**Hand-over after the visit to a pipe-fitting supplies merchant**

The merchant equips fitters' workshops and site vans, and wants a bench pipe vise. It holds steel pipe while it is cut, reamed and threaded by hand.

**What it must do**
- Take 1/8 to 2 inch pipe (10.3 to 60.3 mm outside).
- Accept 6 m lengths laid in from above. One hand stays on the pipe, so the other must do the closing and securing. It must stay open by itself.
- Press on the pipe with at least 7 kN from 200 N of hand force, and stay tight when let go.
- Survive a fitter lifting the pipe with 450 N, 1 m from the vise.
- Bend small tube, and now and then 1/2 inch pipe, at the same place.
- Suit benches with a wall on the left or on the right.
- Lock shut, so that it opens only with tools.
- Have gripping surfaces that the user can replace with hand tools.

**Where it goes**
- Existing benches have three holes for M10 or 3/8 inch bolts: a pair 98.6 mm apart, 70 mm behind the front edge, and one on the centre line 48 mm further back.
- Closed, it may take 220 mm of width and 180 mm of depth, not counting the handle.
- It is carried to site: 5 kg at most.
- Expect damp, cutting oil, swarf and knocks.

**Business**
- 5,000 a year, at a works cost of about 45 US dollars.
- We have sawing, turning, milling, drilling, welding, painting and assembly. Around us are sheet-metal and plastics firms, forges, iron, steel and aluminium foundries, cold headers, spring makers, heat treaters, platers and fastener stockists.

**Design reasoning**

## What the pipe and the fitter ask

There are three load cases:

- **Clamping:** at least 7 kN down on the pipe. I rate the vise at 8 kN.
- **Lifting:** 450 N at 1 m puts 450 N m into the base.
- **Bending:** 1/2 inch pipe (21.3 x 2.8 mm) yields fully at about 290 N m, taking 300 MPa. Over a 44 mm arm that is 6.6 kN on whatever it is bent against.

## Getting over a 6 m pipe

| Layout | At the brief's limits | Result |
|---|---|---|
| Closed frame | A 6 m pipe must be threaded in endwise and cannot be laid in from above | Out |
| Chain over a V | Each strand carries 3.5 kN; a 12.7 mm pitch chain bears on its link corners round a pipe of 5.2 mm radius | Poor on small pipe |
| Frame hinged at one foot | Opens 90.5 degrees, clear of the V but for its hook | Chosen |

The yoke turns about its right foot. Open, its weight is well past the hinge and its leg lies on the base, so it stays there. The base's two lugs and lips are alike, so the yoke can be turned round to open the other way.

The window is 71 mm wide, which leaves 5 mm on each side of 2 inch pipe.

## Shutting it with one hand

A pull-out pin would have to be picked up and pushed home each time, and can get lost. I use a hook hung in the yoke's free leg. Its weight lies outboard of its pin, so it swings under the base's lip by itself. This saves a spring, which helps the cost.

With the pipe central, the hook carries 8 kN x 49.5 / 117 mm = 3.4 kN, and the hinge about 4.7 kN. The catch face slopes 10 degrees, while the line from catch to pin leans 13. Load therefore draws the hook in. It reaches about 11 mm under the lip, with about 1.4 mm of play when slack.

The free foot can stray nearly 4 mm sideways at the loosest fit. Bevels in its fork and a tapered lug lead it home from about 4 mm. A milled roof in the fork lands on the lug and sets the latch's play.

The hinge bolt has an 11.4 mm shoulder, 23 mm long, through a 22 mm foot. The nut tightens on the shoulder and cannot squeeze the fork. A second bolt of the same kind locks the free foot. It is supplied parked in the free lug, and comes out before use.

## Biting on 10 mm and on 60 mm

Two lower jaws form a 120 degree V. Each takes 8 / (2 cos 30) = 4.6 kN. On one tooth land 0.2 mm wide and 29 mm long, where the screw recess cuts it, that is about 800 MPa. Teeth cut in the iron base, which yields at 320 MPa, would flatten. The jaws are therefore separate 42CrMo4 pieces at 45 HRC.

The upper jaw has two pairs of teeth. The inner pair, set back 2.8 mm, bites pipe up to 3/4 inch. The outer pair takes over from 1 inch.

## Turning 200 N into 8 kN

The handle slides out to a 136 mm lever: 200 N gives 27 N m. At a friction of 0.2, the 3/4-10 thread and the button at its end need 3.4 mm of effective radius, so the pipe sees 27 / 3.4 = 8 kN. The lead angle is 2.7 degrees, so friction holds the setting. A 5/8 inch screw would leave only 2.3 mm of wall beside the handle's cross hole; this one leaves 3.9 mm.

The price is speed: about 22 turns from 2 inch pipe to 1/8 inch.

The button presses straight on the upper jaw. A two-piece slide round the button guides the jaw and lifts it by two nubs, but carries no clamping load. It can therefore be plain cast iron.

## Holding a long pipe, and bending a short one

The side bench holes lie behind the jaws, so the jaws' middle is 20 mm inside the bench edge and the work hangs over the front. About 120 mm behind the jaws a curved wall has a V cut in it, 0.15 mm below the jaws' V. The pipe settles on it as the teeth bite.

The same wall, with a spool in the right bench hole, bends tube. Using that hole keeps the bender inside the width limit. The spool's groove fits 1/2 inch pipe.

Grey iron with 250 MPa of strength is no choice for the base, since I estimate 255 MPa at its neck in the lifting case. Ductile iron yields instead of cracking. Hollows under the base and thin webs in yoke and hook keep the mass down.

Beside the spool's hole the base's walls are at least 8 mm thick. Walls of 6 mm would leave about 330 MPa at the hole's edge in the lifting case, above the iron's yield of 320. The thicker walls raise the base's section modulus there from 3.6 to 4.9 cm³, while the hole concentrates stress about 4% more in the wider iron: 330 x 3.6 / 4.9 x 1.04 = about 250 MPa.

## Making 5,000 a year

At this cost aim, forks, lips and hollows are cast and only working faces are milled. Welding them up would add cutting, fixtures and straightening.

| Piece | Material | Process | What it asks of the shape |
|---|---|---|---|
| Base, yoke, hook | Ductile iron EN-GJS-500-7 | Sand cast, milled, drilled, painted | Draft, rounded edges, stock on working faces |
| Slide halves | Cast iron EN-GJL-250 | Sand cast to one shape, milled, drilled, painted | One flat joint, round pocket corners |
| Lower and upper jaws | 42CrMo4 | Sawn, milled, drilled, hardened, phosphated | Straight 90 degree grooves; holes before hardening |
| Feed screw | C45 | Turned, threaded, cross-drilled, zinc plated | Run-out at both ends of the thread |
| Handle bar | C45 | Turned, plated, peened | Soft tenons |
| Balls, spool | 11SMnPb30 | Turned, plated | Profiles open to the tool |
| Hook pin | 23MnB4 | Cold headed, plated, tail rolled over | Hollow tail |
| Hinge bolts | 23MnB4, class 8.8 | Cold headed, thread rolled, hardened, plated | Relief groove behind the thread |

Bought: M5 cap screws and washers, 3/8-16 nuts and toothed lock washers.

## Putting it together

1. Screw the lower jaws to the base and press in the spool.
2. Hang the hook in the yoke and roll over its pin.
3. Run the feed screw down through the crown, fit the bar and peen on both balls.
4. Close the slide halves round the button, upper jaw and guides.
5. Set the yoke on its lug and fit the hinge bolt.
6. Check latch and travel, then park the second bolt.

## Check against the brief

| Target | Verdict |
|---|---|
| 10.3 to 60.3 mm pipe | Met: 2 inch pipe passes under the raised jaw with about 4 mm to spare; 1/8 inch is gripped 2.7 mm before the jaws meet |
| Laid in from above, stays open | Met: 90.5 degrees, past balance; the open hook hangs over half the V, about 60 mm above a seated 2 inch pipe, so large pipe comes in from the free lug's side |
| One-handed closing | To be tested with paint and swarf on the hook |
| 7 kN from 200 N, stays tight | Met: 8 kN at a friction of 0.2; even at 0.1 the friction angle is 5.7 degrees, against a lead of 2.7 |
| Holds pipe for cutting, reaming and threading | Not shown: the three jaws press with 17.2 kN in all, so 2 inch pipe slips at about 520 N m times the teeth's friction; measure that against the torque of a 2 inch die |
| 450 N at 1 m | To be tested: about 250 MPa estimated at the edge of the spool's hole and 255 at the base's neck, against a yield of 320 |
| Bend small tube and 1/2 inch pipe | Open. Strength to be tested, about 230 MPa estimated in the wall; the pipe flattens somewhat, and bent close round the spool its outside stretches 10.65 / 22.65 = 47%, more than pipe steel bears. Small tube is still to be tried in the same groove |
| Wall on either side | Met: yoke turned round with key and spanner |
| Locks shut | Met with the second bolt, fitted while the screw is slack |
| Replaceable grips | Met: M5 cap screws |
| Bench holes | Met: 98.6 and 48 mm; 12 mm holes |
| 220 x 180 mm | Met: 191 x 152 mm |
| 5 kg | Met by estimate: about 4.5 kg |
| Damp, oil, knocks | To be tested; painted, plated or phosphated |
| 45 dollars | Not costed: casting prices and machining times are needed before release; served by near-shape castings, one casting for both slide halves, one bolt type and no latch spring |

These weak spots remain:

- The parked bolt must come out before the yoke can shut.
- The bench bolt through the spool must be 26 mm longer than the others.
- The spool's small radius is what flattens pipe. It must grow, unless the buyer can live with wider bends made in steps; we have to ask.
- A freshly greased screw, at a friction of 0.1, gives about 14 kN. Yoke and hook, estimated at 115 MPa at 8 kN, then reach about 205 MPa, against a yield of 320. The hollow base under the jaws has still to be worked out at this load.

design.py (build123d, millimetres) builds the pieces and their assembly, and ends with product, the parts list, where each made piece names the folder of its shop programs. Its other words: bodies: what moves as one, the first standing still; joins: how the copies of a body hold; joints: a tree, each at 0 in the pose drawn; after: joints that move first; holds_by: the pair that keeps a setting, or hand, or load; stops: copies that meet at the end of a range; loops: pins that close a linkage; order: each copy with the way it comes from, and how far; show: about six seconds of the product at work; stands: false if it is held, hung or bolted down; mounted: what a wall, door or bench holds; set: formed after fitting; comes_out: pulls right out; carries: the load of its use; yearly: how many are made in a year; spec: the ratings, loads, sizes and flows of such a product; tolerances: datums, sizes and fits that matter, by piece.

FILE: design.py
"""Hinged-yoke bench pipe vise for 1/8 to 2 inch pipe."""
from math import cos, radians, sin, tan

from build123d import *


# Outlines are rows of (x, y, corner radius); hollows are rows of (x, y) on the rim and (x, y) on the floor.

EDGE = 0.8  # chamfers and rims of the small steel pieces
M5, M5_PITCH, M5_DRILL, M5_CLEAR, M5_TAP_DEPTH, M5_DRILL_DEPTH, M5_WASHER_T = 5, 0.8, 4.2, 5.3, 10, 12, 1  # jaw and slide screws

# Hinge and latch
LUG_X, LUG_Z, LUG_R, LUG_T, LUG_ROOT_Z = 49.5, 58, 13, 9, 36
LUG_OUTLINE = [(36.8, LUG_ROOT_Z, 0), (66, LUG_ROOT_Z, 0), (76, 40.5, 0), (68, 48, 14), (59.5, LUG_Z + LUG_R, 12.5), (38.5, LUG_Z + LUG_R, 12)]
HINGE_D, LOCK_HOLE = 11.5, 11.8  # reamed in both lugs and the hinge foot, and drilled in the free foot, to pass the bolts' shoulder
LEAD_IN, LUG_TAPER = 1.5, 20  # bevels inside the free fork and degrees on the lugs' tops lead the yoke home
LIP_X, LIP_Z, LIP_ROOT_X, LIP_ROOT_R = 78, 37, 65, 5  # the catch face under each lip
LIP_SLOPE = 10  # flatter than the hook's swing, so that load draws the hook in
LATCH_PLAY, CATCH_STOCK = 1.3, 1.6  # the nose's rounding adds 0.1 to the play
STOP_Y, STOP_STOCK = 12, 1.5  # the left fork's milled roof lands on its lug's milled top, and so sets the latch's play

# Base
PARTING_Z, STOCK = 16, 2
BLOCK_X, BLOCK_Y, VALLEY_Z = 64.8, 20, 31
BLOCK_PLAN = [(59, BLOCK_Y, 18), (68.5, 10.5, 6), (LIP_X + 1, 9.5, 5)]
SADDLE = [(90, 42, 0), (66, 41.2, 20), (51, 39, 30), (36, 42.5, 15), (27, 42.5, 5), (11, VALLEY_Z, 6)]
TAIL_Z, PAD_Z, PAD_D = 24, 25, 24  # the deck behind the jaws and its bolt pads
TAIL_PLAN = [(61, 8, 0), (59, 32, 15), (66, 42, 14), (66, 60, 14), (37, 75, 30), (28.5, 132, 28.2)]  # with the hollow, leaves 8 mm of wall beside the spool's hole
BLOCK_HOLLOW, BLOCK_ROOF = [(57.5, -14, 10), (57.5, 14.5, 10)], 17  # a cross wall parts it from the tail's
TAIL_HOLLOW, TAIL_ROOF = [(49, 19.5, 6), (49, 30, 8), (31, 43, 15), (31, 72, 30), (23.5, 126.5, 22.5)], 19
VAULT_X, VAULT_Z, VAULT = 44, 33, (24, 24)
BENCH_HOLES, BENCH_D = [(-49.3, 50), (49.3, 50), (0, 98)], 12  # ISO 273 coarse for M10 or 3/8 inch bench bolts
REST_Y, REST_R, REST_T, REST_Z, REST_STOCK = 101, 21, 10, 45, 1.5  # the pipe rest

# Jaws: a 120 degree V for pipe of 10.3 to 60.3 mm outside (1/8 to 2 inch, ASME B36.10)
SEAT_X, SEAT_Z, SEAT_ANGLE, SEAT_W = 6.7, 24.4, 30, 25.6
LOWER_W, LOWER_L, LOWER_H, LOWER_TEETH, TOOTH_LAND, CBORE_D = 25.4, 38, 11, 8, 0.2, 9.5
JAW_SCREW_SEAT, JAW_SCREW_L = 3.8, 12
UPPER_W = 24
UPPER_L, UPPER_H = 28, 24  # so tall that an empty vise closes on its jaws and not on the slide
UPPER_TEETH = [(3, 21.2), (9, UPPER_H)]  # tips: the inner pair bites pipe to 3/4 inch, the outer pair from 1 inch
NUB_Y, NUB_D, NUB_H, RECESS_Z, RECESS_D, RECESS_DEPTH = -7, 5, 2.5, 7.7, 7, 3  # two nubs lift the jaw, and stand clear when it is loaded
BITE = 0.15  # the pipe sinks so far into the teeth, and then lies on the rest
REST_V = SEAT_Z + LOWER_H / cos(radians(SEAT_ANGLE)) - SEAT_X * tan(radians(SEAT_ANGLE)) - BITE

# Yoke: drawn flat, from midway between the foot holes
YOKE_T, BOSS_T, WEB_T, FORK_GAP = 22, 32, 8, 11
YOKE_EDGE_R = 5  # one radius all round
CROWN_Y, WINDOW_X, WINDOW_Y, FOOT_Y = 124, 35.5, 84, -14.7
LEAD_APEX = FOOT_Y + 0.3 + LEAD_IN + FORK_GAP / 2  # where the free fork's two bevels would meet
YOKE_OUTLINE = [(0, 128.5, 150), (71.8, 110.8, 40), (65.5, 30, 300), (65.5, FOOT_Y, 15.2), (34, FOOT_Y, 15.2), (34, 79.5, 7), (0, 86, 100)]
YOKE_PLAN = [(0, BOSS_T / 2 + 3, 16), (12.5, YOKE_T / 2, 14), (80, YOKE_T / 2, 0), (80, -1, 0)]  # the crown swells round the thread
GUIDE_T, GUIDE_X, GUIDE_TOP, WINDOW_SIDE_TOP = 17, 39, 80, 75
GUIDE_END_R = 3.5  # the cutter's run-out
HOOK_AT = (-56.5, 49)
DISH_D, DISH_FLOOR_D, DISH_DEPTH = 20, 13, 1  # round each end of the hook pin
PIN_D, PIN_HOLE = 9, 9.1
SPOT_D, SPOT_Y, MOUTH_D = 25, 122, 20  # the crown is spot-faced and countersunk for its thread
HINGE_SLOT = [(25, -28, 4), (80, -28, 4), (80, 45, 4), (52, 15.5, 10), (25, 15.5, 4)]
HOOK_SLOT = [(-25, -28, 4), (-25, STOP_Y - STOP_STOCK, 4), (-57, STOP_Y - STOP_STOCK, 3), (-43.5, 45, 10), (-43.5, 62, 12), (-82, 62, 4), (-82, -28, 4)]
SHOULDER_HOLLOW = [(38, 80, 43, 85), (28, 83, 31, 90), (15, 86, 22, 92), (15, 103, 22, 97),
                   (16, 121, 23, 101), (39, 115, 36, 99), (58, 103, 46, 93), (66, 83, 50, 83)]
LEFT_HOLLOW = SHOULDER_HOLLOW + [(62, 67, 51, 76), (40, 65, 45, 76)]
RIGHT_HOLLOW = SHOULDER_HOLLOW + [(64, 60, 50, 62), (62, 42, 50, 45), (61, 25, 50, 35), (39, 25, 45, 35), (39, 44, 45, 46), (39, 64, 45, 66)]

# Hook: drawn flat about its pin, as it hangs when latched. Its weight lies outboard and swings it in.
EYE_R, EYE_HOLE, HOOK_T, BULB_T, HOOK_WEB_T = 11, 9.3, 9, 20, 8
SHANK_L, SHANK_ANGLE = 76, 29.5
BULB_AT, BULB_R = (-33, -72.5), 22.5
THROAT_X, THROAT_Y, THROAT_R = -28, -58, 4
NOSE_X, NOSE_FALL, NOSE_R = -16.5, 4, 40  # the catch face is crowned, so that it bears mid-lip and not on the lip's thin tip
HOOK_BLENDS = [(-10, -72, 3.8), (-26, -69, 3.5), (-41, -52, 120)]  # nose, throat and back
HOOK_SIDE = [(20, -1, 0), (20, HOOK_T / 2, 0), (-48, HOOK_T / 2, 60), (-70, BULB_T / 2, 60), (-100, BULB_T / 2, 0), (-100, -1, 0)]
HOOK_HOLLOW = [(-3, -8, -8, -16), (-9, -36, -15, -34), (-21, -57, -27, -53), (-27, -73, -33, -68),
               (-29, -90, -35, -77), (-52, -81, -39, -74), (-44, -55, -32, -54), (-25, -28, -19, -32)]

# Slide: y = 0 is the face of the screw's button
SLIDE_X, SLIDE_T, SLIDE_FACE_R, GUIDE_PLAY = 38, 19.5, 170, 0.3
SLIDE_JOINT, SLIDE_FACE = (15.5, 7, -19, -12.6), (10.3, 4, -18.3, -12)  # top middle, top end, bottom end, bottom middle
POCKET_W, POCKET_TOP, POCKET_DEPTH, POCKET_R, COLLAR_D = UPPER_W + 0.6, 6, UPPER_L / 2 + 0.4, 3.5, 12.7
STEP_X, STEP_DEPTH = WINDOW_X - GUIDE_PLAY, GUIDE_T / 2 + GUIDE_PLAY
STEP_RELIEF = 30  # degrees cut off each step's top, so that the slide stops flat on the crown
SLIDE_SCREWS, SLIDE_SCREW_SEAT, SLIDE_CBORE_D, SLIDE_SCREW_L = [(-23, -3), (23, -3)], 11, 11, 20

# Feed screw, 3/4-10 UNC 2A with room for its zinc: the lead angle of 2.7 degrees holds the setting
SCREW_D, PITCH, ROOT_D, ROOT_FLAT = 19.05, 2.54, 15.95, 0.5
BUTTON_D, BUTTON_H = 15.5, 5.5  # small enough to pass through the crown's thread
NECK_D, THREAD_FROM, THREAD_TO, RELIEF_D, HEAD_FROM, SCREW_L, TOP_FLAT_D = 12, 16.2, 123, 15.5, 129, 147, 6
CROSS_Z, CROSS_D = 136, 11.3

# Handle
BAR_D, BALL_D, BALL_AT, PEEN_D = 11, 20, 77, 7
BALL_SEAT, BALL_END = 8.2, 9.3  # flats, from the ball's centre
TENON_D, TENON_HOLE = 5.4, 5.5

# Hook pin: its hollow tail is rolled over with little force, so the shank does not swell in the hook's eye
PIN_HEAD_D, PIN_HEAD_H, PIN_GRIP = 11.2, 2, YOKE_T - 2 * DISH_DEPTH
PIN_TAIL_D, PIN_TAIL_H, PIN_BORE, PIN_BORE_DEPTH = 11.5, 1.2, 6.6, 1.5

# Hinge bolt, 3/8-16 UNC: its nut tightens on the shoulder, and so cannot squeeze the fork. The spare one is parked in the left lug;
# it comes out for daily work on the hook, or goes through the shut foot to lock the yoke.
# The other is the yoke's pivot in the right foot, and moves to the left lug if the yoke is turned round
BOLT_D, BOLT_PITCH, NUT_AF, NUT_H, WASHER_D, WASHER_T = 9.525, 1.588, 14.3, 8.3, 17.5, 1
SHOULDER_D, SHOULDER_L, BOLT_L = HINGE_D - 0.1, YOKE_T + 1, 34.5
BOLT_NECK_D, BOLT_GROOVE_D, GROOVE_FROM, GROOVE_TO = 8.5, 7.4, SHOULDER_L + 0.7, SHOULDER_L + 2.3
BOLT_HEAD_D, BOLT_HEAD_H, BOLT_SOCKET, SOCKET_DEPTH, WASHER_BORE, WASHER_TEETH = 16.7, 5, 5.56, 3.5, 9.9, 10

# Spool
SPOOL_D, SPOOL_H, SPOOL_WAIST, SPOOL_RIM = 38, 26, 24, 3  # its groove fits 1/2 inch pipe
SPIGOT_HOLE, SPIGOT_D, SPIGOT_L, SPIGOT_LEAD = 16, 16.05, 12, 1.5

YOKE_OPEN, HOOK_OUT = 13.5, 9.1
PARKED = 6.5  # from the lug's middle to the parked bolt's shoulder

YOKE_BACK, HOOK_LIFT, HOOK_CLEAR = 90.5, 74, 20
SLIDE_DOWN, SLIDE_UP, BOLT_CLEAR, BOLT_AWAY = -1.6, 68.7, 35, 110
HANDLE_SLIDE = BALL_AT - BALL_SEAT - SCREW_D / 2 - 0.05

ON_FLOOR, HANGING = (Align.CENTER, Align.CENTER, Align.MIN), (Align.CENTER, Align.CENTER, Align.MAX)


def outline(rows):
    """A face from (x, y, corner radius) rows."""
    with BuildSketch(mode=Mode.PRIVATE) as sketch:
        Polygon([row[:2] for row in rows], align=None)
        for x, y, radius in rows:
            if radius:
                fillet(sketch.vertices().sort_by_distance((x, y))[0], radius)
    face = sketch.face()
    return face if face.normal_at().Z > 0 else -face


def both_sides(rows):
    """The rows of a right half, followed by their mirror image."""
    return rows + [(-x, y, radius) for x, y, radius in reversed(rows) if x]


def drafted(face, height, angle):
    """A prism from a level face, up or down, whose sides lean in by the draft angle."""
    prism = Solid.extrude(face, (0, 0, height))
    sides = [side for side in prism.faces() if abs(side.normal_at().Z) < 0.1]
    return prism.draft(sides, Plane(face.center(), z_dir=(0, 0, height)), angle)


def hollow(rows, top, floor):
    """A soft-edged dish that sinks in an S from its rim at top to its floor."""
    rings = [[Vector(a + (c - a) * across, b + (d - b) * across, top + (floor - top) * down) for a, b, c, d in rows]
             for across, down in ((0, 0), (0.4, 0.08), (0.6, 1), (1, 1))]
    corners = [[[(ring[k - 2] + ring[k - 1]) / 2, ring[k - 1], (ring[k - 1] + ring[k]) / 2] for ring in rings] for k in range(len(rows))]
    ends = [Face(Wire([Edge.make_bezier(*corner[end]) for corner in corners])) for end in (0, -1)]
    return Solid(Shell([*map(Face.make_bezier_surface, corners), *ends]))


def face_rim(part, looks=lambda way: way.Z > 0.7):
    """The edges round those faces of a part that look up, or another way."""
    edges = [edge for face in part.faces() if looks(face.normal_at()) for edge in face.edges()]
    return [edge for edge in edges if edges.count(edge) == 1]


def catch_z(x):
    """Height of the catch face under a lip."""
    return LIP_Z - (LIP_X - abs(x)) * tan(radians(LIP_SLOPE))


def catch_cut():
    """What is milled from under the right lip, seen from the front."""
    return outline([(LIP_ROOT_X, 22, 0), (90, 22, 0), (90, catch_z(90), 0), (LIP_ROOT_X, catch_z(LIP_ROOT_X), LIP_ROOT_R)])


def seat(side):
    """The middle of a lower jaw's seat; side is 1 for the right one and -1 for the left."""
    return Rot(Z=90 - 90 * side) * Pos(SEAT_X, 0, SEAT_Z) * Rot(Y=-SEAT_ANGLE) * Pos(SEAT_W / 2, 0, 0)


def jaw_block():
    """The front of the base: lugs on their saddles, latch lips and the valley for the jaws."""
    with BuildPart() as block:
        plan = Pos(Z=PARTING_Z) * outline(both_sides([(x, -y, r) for x, y, r in BLOCK_PLAN] + BLOCK_PLAN[::-1]))
        add([drafted(plan, 30, 1.2), drafted(plan, -PARTING_Z - STOCK, 2.5)])
        with BuildSketch(Plane.XZ.offset(-30)):
            add(outline(both_sides([(BLOCK_X - 1.6, -5, 0), (BLOCK_X, catch_z(BLOCK_X) - CATCH_STOCK, LIP_ROOT_R + 1), (90, catch_z(90) - CATCH_STOCK, 0), *SADDLE])))
        extrude(amount=60, mode=Mode.INTERSECT)
        fillet(face_rim(block.part), 3.2)
        fillet([edge for edge in face_rim(block.part, lambda way: way.Z < 0 and abs(way.Y) < 0.01) if edge.center().Z > 0], 2.2)
        with PolarLocations(0, 2):
            add(lug())
        fillet(block.edges(Select.NEW), 2)
    return block.part


def lug():
    top, knee = LUG_T / 2 - 0.2 - LEAD_IN, LUG_Z + STOP_Y - LEAD_IN / tan(radians(LUG_TAPER))
    with BuildPart() as ear:
        with BuildSketch(Plane.XZ):
            add(outline(LUG_OUTLINE))
        extrude(amount=LUG_T, both=True)
        with BuildSketch(Plane.YZ):  # drafted up to the knee, tapered above it
            add(outline(both_sides([(LUG_T / 2 + 0.4, LUG_ROOT_Z, 0), (top + LEAD_IN, knee, 10), (top - LEAD_IN, 2 * (LUG_Z + STOP_Y) - knee, 0)])))
        extrude(amount=LIP_X, mode=Mode.INTERSECT)
        fillet([edge for edge in face_rim(ear.part, lambda way: abs(way.Y) > 0.9) if edge.center().Z > LUG_ROOT_Z + 6], 1.2)
    return ear.part


def rest_notch(apex, radius):
    """The room over the pipe rest, seen from the front: a V like that of the jaws."""
    return outline(both_sides([(0, apex, radius), ((REST_Z - apex) / tan(radians(SEAT_ANGLE)), REST_Z, radius), (40, REST_Z, 0), (40, 60, 0)]))


def pipe_rest():
    """The curved wall that tube is bent against, with stock in its V."""
    with BuildPart() as rest:
        with BuildSketch(mode=Mode.PRIVATE) as plan:
            SlotArc(Edge.make_circle(REST_R, start_angle=0, end_angle=180), REST_T)
        add(drafted(Pos(0, REST_Y, TAIL_Z - 3) * plan.face(), 30, 1.5))
        with BuildSketch(Plane.XZ):
            add(rest_notch(REST_V + REST_STOCK, 6))
        extrude(amount=-2 * REST_Y, mode=Mode.SUBTRACT)
        fillet(face_rim(rest.part), 1.5)
    return rest.part


def base_hollow():
    """The rooms under the jaws and under the deck, with a vault under each lug."""
    with BuildPart() as room:
        for plan, roof in ((BLOCK_HOLLOW, BLOCK_ROOF), (TAIL_HOLLOW, TAIL_ROOF)):
            add(drafted(Pos(Z=-STOCK) * outline(both_sides(plan)), roof + STOCK, 1.5))
        with Locations((*BENCH_HOLES[2], -STOCK)):
            Cone(PAD_D / 2 - 2, PAD_D / 2 - 1, TAIL_Z, align=ON_FLOOR, mode=Mode.SUBTRACT)
        fillet(face_rim(room.part), 3)
        with BuildPart() as vaults:
            with BuildSketch(Plane.XY.offset(BLOCK_ROOF - 6)):
                with Locations((-VAULT_X, 0), (VAULT_X, 0)):
                    RectangleRounded(*VAULT, 7)
            extrude(amount=VAULT_Z - BLOCK_ROOF + 6, taper=2)
            fillet(face_rim(vaults.part), 4)
    return room.solids()


def base_blank():
    """The base as its pattern shapes it, without the cored hollow."""
    with BuildPart() as base:
        plan = Pos(Z=PARTING_Z) * outline(both_sides(TAIL_PLAN))
        add(drafted(plan, TAIL_Z - PARTING_Z, 2))
        fillet(face_rim(base.part), 2)
        add([drafted(plan, -PARTING_Z - STOCK, 2), jaw_block(), pipe_rest()])
        with Locations(*[(x, y, TAIL_Z - 0.5) for x, y in BENCH_HOLES]):
            Cone(PAD_D / 2, PAD_D / 2 - 1, 3.5, align=ON_FLOOR)
        deck = base.faces().filter_by(Plane.XY).filter_by_position(Axis.Z, TAIL_Z - 0.1, TAIL_Z + 0.1)[0]
        fillet([edge for wire in deck.inner_wires() for edge in wire.edges()], 2)
        with BuildSketch(Plane.YZ):
            add(outline([(BLOCK_Y - 1, TAIL_Z + 8, 0), (BLOCK_Y - 1, TAIL_Z - 1, 0), (BLOCK_Y + 8, TAIL_Z - 1, 0), (BLOCK_Y + 0.2, TAIL_Z + 0.3, 5)]))
        extrude(amount=LUG_X, both=True)
    return base.part


def make_base():
    with BuildPart() as base:
        add(base_blank())
        add(base_hollow(), mode=Mode.SUBTRACT)
        split(bisect_by=Plane.XY)
        split(bisect_by=Plane.XY.offset(LUG_Z + STOP_Y), keep=Keep.BOTTOM)
        with Locations(*[(x, y, PAD_Z) for x, y in BENCH_HOLES]):
            Cylinder(PAD_D / 2 + 1, 3, align=ON_FLOOR, mode=Mode.SUBTRACT)
        for at, size in zip(BENCH_HOLES, (BENCH_D, SPIGOT_HOLE, BENCH_D)):
            with Locations(at):
                Hole(size / 2)
        with Locations(seat(1), seat(-1)):
            Box(SEAT_W, 2 * BLOCK_Y + 16, 15, align=ON_FLOOR, mode=Mode.SUBTRACT)
            Hole(M5_DRILL / 2, M5_DRILL_DEPTH)
            Hole(M5 / 2, M5_TAP_DEPTH)
        with BuildSketch(Plane.XZ.offset(-REST_Y)):
            add(rest_notch(REST_V, 0))
        extrude(amount=REST_R + REST_T, both=True, mode=Mode.SUBTRACT)
        with BuildSketch(Plane.XZ):
            with Locations((-LUG_X, LUG_Z), (LUG_X, LUG_Z)):
                Circle(HINGE_D / 2)
            add(catch_cut())
            mirror(about=Plane.YZ)
        extrude(amount=BLOCK_Y, both=True, mode=Mode.SUBTRACT)
    return base.part


def yoke_blank():
    """The yoke as its pattern shapes it, without the cored slots."""
    with BuildPart() as yoke:
        add(drafted(outline(both_sides(YOKE_OUTLINE)), BOSS_T / 2 + 1, 2))
        with BuildSketch(Plane.XZ.offset(-140)):
            add(outline(both_sides(YOKE_PLAN)))
        extrude(amount=160, mode=Mode.INTERSECT)
        fillet(face_rim(yoke.part), YOKE_EDGE_R)
        add(hollow(RIGHT_HOLLOW, YOKE_T / 2 + 0.6, WEB_T / 2), mode=Mode.SUBTRACT)
        add(hollow(LEFT_HOLLOW, YOKE_T / 2 + 0.6, WEB_T / 2).mirror(Plane.YZ), mode=Mode.SUBTRACT)
        with Locations((*HOOK_AT, YOKE_T / 2 - DISH_DEPTH)):
            Cone(DISH_FLOOR_D / 2, DISH_D / 2, DISH_DEPTH + 0.1, align=ON_FLOOR, mode=Mode.SUBTRACT)
        mirror(about=Plane.XY)
    return yoke.part


def yoke_slots():
    """The cored slots of the two forks; the left one runs on up for the hook."""
    with BuildPart() as slots:
        add([drafted(outline(rows), FORK_GAP / 2, 2) for rows in (HINGE_SLOT, HOOK_SLOT)])
        fillet(face_rim(slots.part), 2)
        mirror(about=Plane.XY)
    return slots.solids()


def guide_cut(x, top):
    return outline(both_sides([(x, -22, 0), (x, top, GUIDE_END_R)]))


def make_yoke():
    with BuildPart() as yoke:
        add(yoke_blank())
        add(yoke_slots(), mode=Mode.SUBTRACT)
        extrude(guide_cut(WINDOW_X, WINDOW_SIDE_TOP), amount=YOKE_T, both=True, mode=Mode.SUBTRACT)
        for side in (Rot(Y=0), Rot(Y=180)):
            extrude(side * Pos(Z=GUIDE_T / 2) * guide_cut(GUIDE_X, GUIDE_TOP), amount=YOKE_T, mode=Mode.SUBTRACT)
        with Locations((-LUG_X, 0)):
            Box(2 * LUG_R + 4, 2 * STOP_Y, FORK_GAP, mode=Mode.SUBTRACT)
        with BuildSketch(Plane.ZY.offset(LUG_X)):
            Polygon((0, LEAD_APEX), (-10, LEAD_APEX - 10), (10, LEAD_APEX - 10), align=None)
        extrude(amount=LUG_R, both=True, mode=Mode.SUBTRACT)
        for at, size in (((LUG_X, 0), HINGE_D), ((-LUG_X, 0), LOCK_HOLE), (HOOK_AT, PIN_HOLE)):
            with Locations(at):
                Hole(size / 2)
        with Locations(Plane((0, SPOT_Y, 0), z_dir=(0, 1, 0))):
            Cylinder(SPOT_D / 2, 5, align=ON_FLOOR, mode=Mode.SUBTRACT)
            CounterSinkHole(SCREW_D / 2, MOUTH_D / 2, 50, 90)
    return yoke.part


def nose_y(x):
    """Height of the hook's catch face, in the hook's own frame."""
    return catch_z(HOOK_AT[0] + x) - LATCH_PLAY - abs(x - NOSE_X) * tan(radians(NOSE_FALL)) - LUG_Z - HOOK_AT[1]

def hook_casting():
    with BuildPart() as hook:
        with BuildSketch(mode=Mode.PRIVATE) as side:
            with Locations(BULB_AT):
                Circle(BULB_R)
            middle, top = BULB_AT[0], BULB_AT[1] + BULB_R + 1
            add(outline([(middle, top, 0), *[(x, nose_y(x) + CATCH_STOCK + 1, 0) for x in (middle, 0)], (0, top, 0)]), mode=Mode.SUBTRACT)
            with Locations(Rot(Z=-SHANK_ANGLE) * Pos(0, -SHANK_L / 2)):
                SlotCenterToCenter(SHANK_L, 2 * EYE_R, rotation=90)
            for x, y, radius in HOOK_BLENDS:
                fillet(side.vertices().sort_by_distance((x, y))[0], radius)
        add(drafted(side.face(), BULB_T / 2 + 1, 2))
        with BuildSketch(Plane.YZ.offset(-60)):  # thin in the yoke's slot, heavy below it
            add(outline(HOOK_SIDE))
        extrude(amount=80, mode=Mode.INTERSECT)
        fillet(face_rim(hook.part), 3.3)
        add(hollow(HOOK_HOLLOW, BULB_T / 2 + 0.3, HOOK_WEB_T / 2), mode=Mode.SUBTRACT)
        mirror(about=Plane.XY)
    return hook.part

def throat_cut():
    """What is milled from the hook's nose and throat."""
    return outline([(2, nose_y(2), 0), (2, THROAT_Y, 0), (THROAT_X + 8.5, THROAT_Y, 0), (THROAT_X, nose_y(THROAT_X), THROAT_R), (NOSE_X, nose_y(NOSE_X), NOSE_R)])


def make_hook():
    with BuildPart() as hook:
        add(hook_casting())
        Hole(EYE_HOLE / 2)
        extrude(throat_cut(), amount=BULB_T, both=True, mode=Mode.SUBTRACT)
    return hook.part


def slide_casting():
    """Either half of the slide; its joint lies on z = 0."""
    with BuildPart() as half:
        for z, x, (top, top_end, low_end, low) in ((0, SLIDE_X, SLIDE_JOINT), (SLIDE_T + 0.2, SLIDE_X - 0.7, SLIDE_FACE)):
            with BuildSketch(Plane.XY.offset(z)) as section:
                with BuildLine():
                    ThreePointArc((x, top_end), (0, top), (-x, top_end))
                    Line((-x, top_end), (-x, low_end))
                    ThreePointArc((-x, low_end), (0, low), (x, low_end))
                    Line((x, low_end), (x, top_end))
                make_face()
                fillet(section.vertices(), 3.2)
        loft(ruled=True)
        with Locations((0, 0, SLIDE_T - SLIDE_FACE_R)):
            Cylinder(SLIDE_FACE_R, 60, rotation=(90, 0, 0), mode=Mode.INTERSECT)
        fillet(face_rim(half.part), 2.2)
    return half.part


def pocket_cut():
    """The room for the upper jaw and the screw's button."""
    return outline(both_sides([(POCKET_W / 2, -24, 0), (POCKET_W / 2, POCKET_TOP, POCKET_R)]))


def slide_half():
    with BuildPart() as half:
        add(slide_casting())
        extrude(pocket_cut(), amount=POCKET_DEPTH, mode=Mode.SUBTRACT)
        with Locations((0, NUB_Y, POCKET_DEPTH - NUB_H / 2)):
            Cylinder(NUB_D / 2, NUB_H)
        with Locations((0, 12, 0)):
            Cylinder(COLLAR_D / 2, 16, rotation=(90, 0, 0), mode=Mode.SUBTRACT)
        with BuildSketch():
            Polygon((STEP_X, 0), (STEP_X, -25), (45, -25), (45, 20), (STEP_X - 20 * tan(radians(STEP_RELIEF)), 20), align=None)
            mirror(about=Plane.YZ)
        extrude(amount=STEP_DEPTH, mode=Mode.SUBTRACT)
    return half.part


def make_slide_front():
    with BuildPart() as half:
        add(slide_half())
        with Locations(*[Pos(at) * Rot(X=180) for at in SLIDE_SCREWS]):
            Hole(M5_DRILL / 2, M5_DRILL_DEPTH)
            Hole(M5 / 2, M5_TAP_DEPTH)
    return half.part


def make_slide_rear():
    with BuildPart() as half:
        add(slide_half())
        with Locations(*[(x, y, SLIDE_T) for x, y in SLIDE_SCREWS]):
            CounterBoreHole(M5_CLEAR / 2, SLIDE_CBORE_D / 2, SLIDE_T - SLIDE_SCREW_SEAT)
    return half.part


def lower_grooves():
    """Roots (x, z) of the 90 degree grooves between a lower jaw's teeth."""
    pitch = LOWER_W / LOWER_TEETH
    return [(k * pitch - LOWER_W / 2, LOWER_H - (pitch - TOOTH_LAND) / 2) for k in range(LOWER_TEETH + 1)]


def upper_grooves():
    """Roots (x, z) of the 90 degree grooves beside the upper jaw's teeth; it is drawn teeth up, from its back."""
    (inner, low), (outer, high) = UPPER_TEETH
    run = (outer - inner - TOOTH_LAND / 2 + low - high) / 2
    half = [(0, low - inner), (inner + run, low - run), (UPPER_W / 2, high + outer + TOOTH_LAND / 2 - UPPER_W / 2)]
    return sorted({(side * x, z) for x, z in half for side in (-1, 1)})


def toothed_block(width, length, height, grooves):
    with BuildPart() as block:
        Box(width, length, height, align=ON_FLOOR)
        with BuildSketch(Plane.XZ):
            for x, z in grooves:
                Polygon((x, z), (x + 7, z + 7), (x - 7, z + 7), align=None)
        extrude(amount=length, both=True, mode=Mode.SUBTRACT)
    return block.part


def make_lower_jaw():
    with BuildPart() as jaw:
        add(toothed_block(LOWER_W, LOWER_L, LOWER_H, lower_grooves()))
        with Locations((0, 0, LOWER_H)):
            CounterBoreHole(M5_CLEAR / 2, CBORE_D / 2, LOWER_H - JAW_SCREW_SEAT)
    return jaw.part


def make_upper_jaw():
    with BuildPart() as jaw:
        add(toothed_block(UPPER_W, UPPER_L, UPPER_H, upper_grooves()))
        with Locations(*[Pos(0, side * UPPER_L / 2, RECESS_Z) * Rot(X=-90 * side) for side in (-1, 1)]):
            Hole(RECESS_D / 2, RECESS_DEPTH)
    return jaw.part


def screw_profile():
    """Button, neck, thread, run-out and head, as (radius, length)."""
    r, run_out = SCREW_D / 2, (SCREW_D - RELIEF_D) / 2
    return outline([
        (0, 0, 0), (BUTTON_D / 2 - EDGE, 0, 0), (BUTTON_D / 2, EDGE, 0), (BUTTON_D / 2, BUTTON_H, 0), (NECK_D / 2, BUTTON_H, 0),
        (NECK_D / 2, THREAD_FROM, 0), (r, THREAD_FROM + r - NECK_D / 2, 0), (r, THREAD_TO - run_out, 0), (RELIEF_D / 2, THREAD_TO, 1),
        (RELIEF_D / 2, HEAD_FROM - run_out, 1), (r, HEAD_FROM, 0), (r, SCREW_L - 1.5, 3), (TOP_FLAT_D / 2, SCREW_L, 0), (0, SCREW_L, 0)])


def make_feed_screw():
    flank = (SCREW_D + 0.4 - ROOT_D) / 2 * tan(radians(30))
    with BuildPart(mode=Mode.PRIVATE) as groove:
        with BuildSketch(Plane.XZ):
            Polygon((ROOT_D / 2, -ROOT_FLAT / 2), (SCREW_D / 2 + 0.2, -ROOT_FLAT / 2 - flank), (SCREW_D / 2 + 0.2, ROOT_FLAT / 2 + flank), (ROOT_D / 2, ROOT_FLAT / 2), align=None)
        sweep(path=Edge.make_helix(PITCH, PITCH, ROOT_D / 2), is_frenet=True)
    with BuildPart() as screw:
        revolve(Plane.XZ * screw_profile(), axis=Axis.Z)
        with Locations(*[(0, 0, THREAD_FROM + k * PITCH) for k in range(int((THREAD_TO - THREAD_FROM) / PITCH) + 1)]):
            add(groove.part, mode=Mode.SUBTRACT)
        with Locations(Plane.XZ.shift_origin((0, 0, CROSS_Z))):
            Hole(CROSS_D / 2)
    return screw.part


def turned(points):
    """A solid of revolution about z from (radius, z) points."""
    with BuildPart() as part:
        with BuildSketch(Plane.XZ):
            Polygon(points, align=None)
        revolve(axis=Axis.Z)
    return part.part


def make_handle_bar():
    """As set: both tenons are peened into the balls' countersinks."""
    shoulder, end = BALL_AT - BALL_SEAT, BALL_AT + BALL_END
    half = [(BAR_D / 2, shoulder), (TENON_D / 2, shoulder), (TENON_D / 2, end - (PEEN_D - TENON_D) / 2), (PEEN_D / 2, end), (0, end)]
    return turned([(r, -z) for r, z in reversed(half)] + half)


def make_handle_ball():
    with BuildPart() as ball:
        Sphere(BALL_D / 2)
        split(bisect_by=Plane.XY.offset(-BALL_SEAT))
        split(bisect_by=Plane.XY.offset(BALL_END), keep=Keep.BOTTOM)
        with Locations((0, 0, BALL_END)):
            CounterSinkHole(TENON_HOLE / 2, PEEN_D / 2, counter_sink_angle=90)
    return ball.part


def dome(diameter, height):
    """A round head that stands on z = 0."""
    with BuildPart() as head:
        with BuildSketch(Plane.XZ):
            with BuildLine():
                Polyline((0, height), (0, 0), (diameter / 2, 0), (diameter / 2, EDGE))
                TangentArc((0, height), (diameter / 2, EDGE), tangent=(1, 0))
            make_face()
        revolve(axis=Axis.Z)
    return head.part


def make_hook_pin():
    """As set: the hollow tail is rolled over behind the yoke."""
    r, bore, end = PIN_D / 2, PIN_BORE / 2, -PIN_GRIP - PIN_TAIL_H
    with BuildPart() as pin:
        with BuildSketch(Plane.XZ):
            add(outline([(0, 0, 0), (r, 0, 0), (r, -PIN_GRIP, 0), (PIN_TAIL_D / 2, -PIN_GRIP, 0), (PIN_TAIL_D / 2, end, EDGE),
                         (bore, end, PIN_TAIL_H), (bore, PIN_BORE_DEPTH - PIN_GRIP, 0), (0, PIN_BORE_DEPTH + 1 - PIN_GRIP, 0)]))
        revolve(axis=Axis.Z)
        add(dome(PIN_HEAD_D, PIN_HEAD_H))
    return pin.part


def make_spool():
    """The post that tube is bent round; the right bench bolt passes through it."""
    r, spigot, bore = SPOOL_D / 2, SPIGOT_D / 2, BENCH_D / 2
    with BuildPart() as spool:
        with BuildSketch(Plane.XZ):
            with BuildLine():
                Polyline((r, SPOOL_RIM), (r, EDGE), (r - EDGE, 0), (spigot, 0), (spigot, SPIGOT_LEAD - SPIGOT_L), (spigot - 0.5, -SPIGOT_L),
                         (bore, -SPIGOT_L), (bore, SPOOL_H), (r - EDGE, SPOOL_H), (r, SPOOL_H - EDGE), (r, SPOOL_H - SPOOL_RIM))
                ThreePointArc((r, SPOOL_H - SPOOL_RIM), (SPOOL_WAIST / 2, SPOOL_H / 2), (r, SPOOL_RIM))
            make_face()
        revolve(axis=Axis.Z)
    return spool.part


def make_hinge_bolt():
    """Round head, shoulder, a short neck inside the washer, relief groove and thread."""
    r, neck, groove = BOLT_D / 2, BOLT_NECK_D / 2, BOLT_GROOVE_D / 2
    with BuildPart() as bolt:
        add(turned([(0, -BOLT_L), (r - 1, -BOLT_L), (r, 1 - BOLT_L), (r, -GROOVE_TO), (groove, -GROOVE_TO), (groove, -GROOVE_FROM), (neck, -GROOVE_FROM),
                    (neck, -SHOULDER_L), (SHOULDER_D / 2, -SHOULDER_L), (SHOULDER_D / 2, 0), (0, 0)]))
        add(dome(BOLT_HEAD_D, BOLT_HEAD_H))
        with BuildSketch(Plane.XY.offset(BOLT_HEAD_H)):
            RegularPolygon(BOLT_SOCKET / 2, 6, major_radius=False)
        extrude(amount=-SOCKET_DEPTH, mode=Mode.SUBTRACT)
    return bolt.part


def make_lock_nut():
    with BuildPart() as nut:
        with BuildSketch():
            RegularPolygon(NUT_AF / 2, 6, major_radius=False, rotation=30)
        extrude(amount=NUT_H)
        r = NUT_AF / 2 - 0.2
        add(turned([(BOLT_D / 2, 0), (r, 0), (r + 2, 1.2), (r + 2, NUT_H - 1.2), (r, NUT_H), (BOLT_D / 2, NUT_H)]), mode=Mode.INTERSECT)
    return nut.part


def make_lock_washer():
    with BuildPart() as washer:
        with BuildSketch():
            Circle(WASHER_D / 2)
            Circle(WASHER_BORE / 2, mode=Mode.SUBTRACT)
            with PolarLocations(WASHER_BORE / 2, WASHER_TEETH):
                Rectangle(3.2, 1.4, mode=Mode.SUBTRACT)
        extrude(amount=WASHER_T)
    return washer.part


def make_cap_screw(length):
    """ISO 4762 M5."""
    with BuildPart() as screw:
        add(turned([(0, -length), (1.9, -length), (2.5, 0.6 - length), (2.5, 0), (4.25, 0), (4.25, 4.5), (3.85, 5), (0, 5)]))
        with BuildSketch(Plane.XY.offset(5)):
            RegularPolygon(2, 6, major_radius=False)
        extrude(amount=-2.75, mode=Mode.SUBTRACT)
    return screw.part


def make_slide_washer():
    """ISO 7089 M5."""
    return turned([(2.65, 0), (5, 0), (5, M5_WASHER_T), (2.65, M5_WASHER_T)])


# Places. Flat pieces stand upright with their +z toward the viewer.
UPRIGHT = Rot(X=90)
AT_YOKE = Pos(LUG_X, 0, LUG_Z) * Rot(Y=YOKE_OPEN) * Pos(-LUG_X, 0, 0) * UPRIGHT
AT_HOOK = AT_YOKE * Pos(HOOK_AT) * Rot(Z=YOKE_OPEN - HOOK_OUT)
AT_SCREW = AT_YOKE * Rot(X=-90)
AT_BAR = AT_SCREW * Pos(Z=CROSS_Z) * UPRIGHT
AT_REAR = AT_YOKE * Rot(Y=180)
AT_HINGE = Pos(LUG_X, SHOULDER_L / 2, LUG_Z) * Rot(X=-90)  # on each bolt's shoulder, +z toward its tip
AT_LOCK = Pos(-LUG_X, -PARKED, LUG_Z) * UPRIGHT

if __name__ == "__main__":
    lower_jaw, ball, slide_washer = make_lower_jaw(), make_handle_ball(), make_slide_washer()
    jaw_screw, slide_screw = make_cap_screw(JAW_SCREW_L), make_cap_screw(SLIDE_SCREW_L)
    bolt, lock_washer, nut = make_hinge_bolt(), make_lock_washer(), make_lock_nut()
    assembly = Compound(children=[
        Location() * make_base(),  # Base-1
        *[seat(side) * lower_jaw for side in (-1, 1)],  # Lower jaw
        *[seat(side) * Pos(Z=JAW_SCREW_SEAT) * jaw_screw for side in (-1, 1)],  # Jaw screw
        Pos(*BENCH_HOLES[1], PAD_Z) * make_spool(),  # Spool-1
        AT_YOKE * make_yoke(),  # Yoke-1
        AT_HOOK * make_hook(),  # Hook-1
        AT_YOKE * Pos(*HOOK_AT, PIN_GRIP / 2) * make_hook_pin(),  # Hook pin-1
        AT_SCREW * make_feed_screw(),  # Feed screw-1
        AT_BAR * make_handle_bar(),  # Handle bar-1
        *[AT_BAR * Rot(X=turn) * Pos(Z=BALL_AT) * ball for turn in (0, 180)],  # Handle ball
        AT_YOKE * make_slide_front(),  # Slide front-1
        AT_REAR * make_slide_rear(),  # Slide rear-1
        *[AT_REAR * Pos(x, y, SLIDE_SCREW_SEAT) * slide_washer for x, y in SLIDE_SCREWS],  # Slide washer
        *[AT_REAR * Pos(x, y, SLIDE_SCREW_SEAT + M5_WASHER_T) * slide_screw for x, y in SLIDE_SCREWS],  # Slide screw
        AT_YOKE * Rot(X=90) * make_upper_jaw(),  # Upper jaw-1
        *[at * Pos(Z=-SHOULDER_L) * Rot(X=180) * bolt for at in (AT_LOCK, AT_HINGE)],  # Hinge bolt
        *[at * lock_washer for at in (AT_LOCK, AT_HINGE)],  # Lock washer
        *[at * Pos(Z=WASHER_T) * Rot(Z=turn) * nut for at, turn in ((AT_LOCK, 0), (AT_HINGE, 30))],  # Lock nut
    ])


def turns(travel, pitch=PITCH):
    """Degrees that carry a screw or nut so far."""
    return 360 * travel / pitch


def thread(male, d, pitch, start, end):
    return {"male": male, "d": d, "pitch": pitch, "from": start, "to": end}


def put(copies, way, travel):
    return {"put": copies, "from": list(way), "travel": travel}


FRONT, BACK = (0, -1, 0), (0, 1, 0)
UP = Vector(sin(radians(YOKE_OPEN)), 0, cos(radians(YOKE_OPEN)))
NUT_OFF, NUT_AWAY, WASHER_OFF = turns(BOLT_L - SHOULDER_L + 3, BOLT_PITCH), turns(BOLT_AWAY + NUT_H, BOLT_PITCH), BOLT_L - SHOULDER_L + 1
UNLOCKED = {"lock nut": NUT_OFF + turns(BOLT_CLEAR, BOLT_PITCH), "lock washer": WASHER_OFF, "lock bolt": BOLT_CLEAR}
SHUT, LATCHED = -YOKE_OPEN, YOKE_OPEN - HOOK_OUT
CLAMPING = 8000  # rated newtons on the pipe; 200 N on the slid-out handle gives 8000 at a friction of 0.2, 10300 at 0.15 and 14400 at 0.1
RED, ZINC = "#e62a14 paint", "zinc steel"
product = {
    "name": "Hinged-yoke bench pipe vise",
    "yearly": 5000,
    "pieces": {
        # The ductile iron is EN-GJS-500-7, the cast iron EN-GJL-250
        "Base": {"folder": "base", "material": "ductile iron", "finish": RED},
        "Yoke": {"folder": "yoke", "material": "ductile iron", "finish": RED,
                 "threads": [thread(False, SCREW_D, PITCH, (0, WINDOW_Y, 0), (0, SPOT_Y, 0))]},
        "Hook": {"folder": "hook", "material": "ductile iron", "finish": RED},
        "Slide front": {"folder": "slide_front", "material": "cast iron", "finish": "#c9c9c4 paint"},
        "Slide rear": {"folder": "slide_rear", "material": "cast iron", "finish": "#c9c9c4 paint"},
        "Lower jaw": {"folder": "lower_jaw", "material": "alloy steel 42CrMo4", "finish": "#7b796c steel"},
        "Upper jaw": {"folder": "upper_jaw", "material": "alloy steel 42CrMo4", "finish": "#7b796c steel"},
        "Feed screw": {"folder": "feed_screw", "material": "steel C45", "finish": ZINC,
                       "threads": [thread(True, SCREW_D, PITCH, (0, 0, THREAD_FROM), (0, 0, THREAD_TO))]},
        "Handle bar": {"folder": "handle_bar", "material": "steel C45", "finish": ZINC, "set": True},
        "Handle ball": {"folder": "handle_ball", "material": "free-cutting steel 11SMnPb30", "finish": ZINC},
        "Spool": {"folder": "spool", "material": "free-cutting steel 11SMnPb30", "finish": ZINC},
        "Hook pin": {"folder": "hook_pin", "material": "bolt steel 23MnB4", "finish": ZINC, "set": True},
        "Hinge bolt": {"folder": "hinge_bolt", "material": "bolt steel 23MnB4", "finish": ZINC,
                       "threads": [thread(True, BOLT_D, BOLT_PITCH, (0, 0, -GROOVE_TO), (0, 0, -BOLT_L))]},
        "Lock washer": {"bought": "internal tooth lock washer 3/8", "material": "spring steel", "finish": "blackened steel"},
        "Lock nut": {"bought": "hexagon nut 3/8-16 UNC", "material": "steel", "finish": ZINC,
                     "threads": [thread(False, BOLT_D, BOLT_PITCH, (0, 0, 0), (0, 0, NUT_H))]},
        "Jaw screw": {"bought": f"ISO4762 M5x{JAW_SCREW_L}, thread lock", "finish": "blackened steel"},
        "Slide screw": {"bought": f"ISO4762 M5x{SLIDE_SCREW_L}, thread lock"},
        "Slide washer": {"bought": "ISO7089 M5"},
    },
    "bodies": {
        "base": ["Base-1", "Hinge bolt-2", "Lock washer-2", "Lock nut-2"],
        "yoke": ["Yoke-1", "Hook pin-1"],
        "hook": ["Hook-1"],
        "screw": ["Feed screw-1"],
        "handle": ["Handle bar-1", "Handle ball-1", "Handle ball-2"],
        # The upper jaw floats on its nubs, so that the button presses on it and not on the slide
        "slide": ["Slide front-1", "Slide rear-1", "Upper jaw-1", "Slide screw-1", "Slide screw-2", "Slide washer-1", "Slide washer-2"],
        "bolt": ["Hinge bolt-1"],
        "washer": ["Lock washer-1"],
        "nut": ["Lock nut-1"],
    },
    "joins": [
        ["Spool-1", "Base-1", "press"],
        ["Hook pin-1", "Yoke-1", "stake"],
        ["Handle bar-1", "Handle ball-1", "stake"],
        ["Handle bar-1", "Handle ball-2", "stake"],
    ],
    "joints": [
        {"name": "swing", "type": "hinge", "on": "base", "moves": "yoke", "at": (LUG_X, 0, LUG_Z), "axis": BACK, "range": [SHUT, SHUT + YOKE_BACK],
         "after": {**UNLOCKED, "hook": HOOK_CLEAR, "feed": turns(10)}, "holds_by": ["Lock washer-1", "Yoke-1"]},
        {"name": "hook", "type": "hinge", "on": "yoke", "moves": "hook", "at": AT_HOOK.position, "axis": BACK, "range": [0, HOOK_LIFT], "holds_by": "hand"},
        {"name": "feed", "type": "screw", "on": "yoke", "moves": "screw", "at": AT_SCREW.position, "axis": UP, "pitch": PITCH, "range": [turns(SLIDE_DOWN), turns(SLIDE_UP)]},
        {"name": "jaw", "type": "slide", "on": "yoke", "moves": "slide", "at": AT_SCREW.position, "axis": UP, "range": [SLIDE_DOWN, SLIDE_UP]},
        {"name": "handle", "type": "slide", "on": "screw", "moves": "handle", "at": AT_BAR.position, "axis": BACK, "range": [-HANDLE_SLIDE, HANDLE_SLIDE], "holds_by": "hand"},
        {"name": "lock bolt", "type": "slide", "on": "base", "moves": "bolt", "at": AT_LOCK.position, "axis": BACK, "range": [0, BOLT_AWAY], "comes_out": True,
         "after": {"lock nut": NUT_AWAY}},
        {"name": "lock washer", "type": "slide", "on": "base", "moves": "washer", "at": AT_LOCK.position, "axis": FRONT, "range": [0, WASHER_OFF], "comes_out": True,
         "after": {"lock nut": NUT_AWAY}},
        {"name": "lock nut", "type": "screw", "on": "bolt", "moves": "nut", "at": AT_LOCK.position, "axis": FRONT, "pitch": BOLT_PITCH, "range": [0, NUT_AWAY], "comes_out": True},
    ],
    # The button turns in the slide's chamber with 0.5 of end play
    "loops": [{"between": ["slide", "screw"], "at": AT_SCREW.position, "axis": UP}],
    "stops": [
        {"joint": "swing", "at": SHUT, "between": ["Yoke-1", "Base-1"]},
        {"joint": "swing", "at": SHUT + YOKE_BACK, "between": ["Yoke-1", "Base-1"]},
        {"joint": "hook", "at": 0, "between": ["Hook-1", "Base-1"]},
        {"joint": "hook", "at": HOOK_LIFT, "between": ["Hook-1", "Yoke-1"]},
        {"joint": "feed", "at": turns(SLIDE_DOWN), "between": ["Slide front-1", "Base-1"]},
        {"joint": "feed", "at": turns(SLIDE_UP), "between": ["Slide front-1", "Yoke-1"]},
        {"joint": "handle", "at": -HANDLE_SLIDE, "between": ["Handle ball-2", "Feed screw-1"]},
        {"joint": "handle", "at": HANDLE_SLIDE, "between": ["Handle ball-1", "Feed screw-1"]},
    ],

    "order": [
        {"put": ["Base-1"]},
        *[put([f"{name}-{k}"], Plane(seat(side)).z_dir, 30) for k, side in ((1, -1), (2, 1)) for name in ("Lower jaw", "Jaw screw")],
        put(["Spool-1"], (0, 0, 1), 20),
        {"group": "top", "steps": [
            {"put": ["Yoke-1"]},
            put(["Hook-1"], (-UP.Z, 0, UP.X), 40),
            put(["Hook pin-1"], FRONT, 35),
            put(["Feed screw-1"], UP, 130),
            put(["Handle bar-1"], BACK, 110),
            put(["Handle ball-1"], FRONT, 25),
            put(["Handle ball-2"], BACK, 25),
            put(["Slide front-1"], FRONT, 30),
            put(["Upper jaw-1"], BACK, 40),
            put(["Slide rear-1"], BACK, 30),
            put(["Slide washer-1", "Slide washer-2"], BACK, 15),
            put(["Slide screw-1", "Slide screw-2"], BACK, 35),
        ]},
        put(["@top"], UP, 50),
        put(["Hinge bolt-2"], FRONT, 40),
        {"put": ["Lock washer-2"], "path": [[0, 14, 0], [0, 0, 20]]},
        {"put": ["Lock nut-2"], "path": [[0, 10.7, 0], [0, 0, 20]]},
        put(["Hinge bolt-1"], BACK, 40),
        put(["Lock washer-1"], FRONT, 20),
        put(["Lock nut-1"], FRONT, 15),
    ],
    "show": [
        {"move": {"lock nut": NUT_OFF, "feed": turns(8)}, "seconds": 0.4},
        {"move": {**UNLOCKED, "hook": HOOK_CLEAR, "feed": turns(16)}, "seconds": 0.5},
        {"move": {"swing": SHUT + YOKE_BACK, "feed": turns(40)}, "seconds": 1.4},
        {"move": {"swing": SHUT}, "seconds": 1.2},
        {"move": {"hook": LATCHED}, "seconds": 0.4},
        {"move": {"feed": turns(4)}, "seconds": 2.4},
    ],
    "carries": [{"on": ["Lower jaw-1", "Lower jaw-2"], "newtons": CLAMPING}],
    "spec": {
        "size": [197, 218, 213],
        "grams": 4450,
        "mates": [["Base-1", "holes 98.6"]],
        "work": [{"drive": "feed", "by": "arm", "out": "jaw", "travel": 61, "newtons": CLAMPING}],
        "loads": [{"joint": "feed", "newton_metres": 30}, {"on": "Handle ball-1", "newtons": 200, "way": [UP.Z, 0, -UP.X]}],
    },

    # The shoulder is held close, so that the free fork strays no further than its lead-in reaches
    "tolerances": {"Hinge bolt": {"datums": [[BOLT_HEAD_D / 2 - 1, 0, 0], [SHOULDER_D / 2, 0, -SHOULDER_L / 2]],
                                  "features": [{"at": [SHOULDER_D / 2, 0, -SHOULDER_L / 2], "size": [-0.08, 0]}]}},
    "stands": False,
    "mounted": ["Base-1"],
}
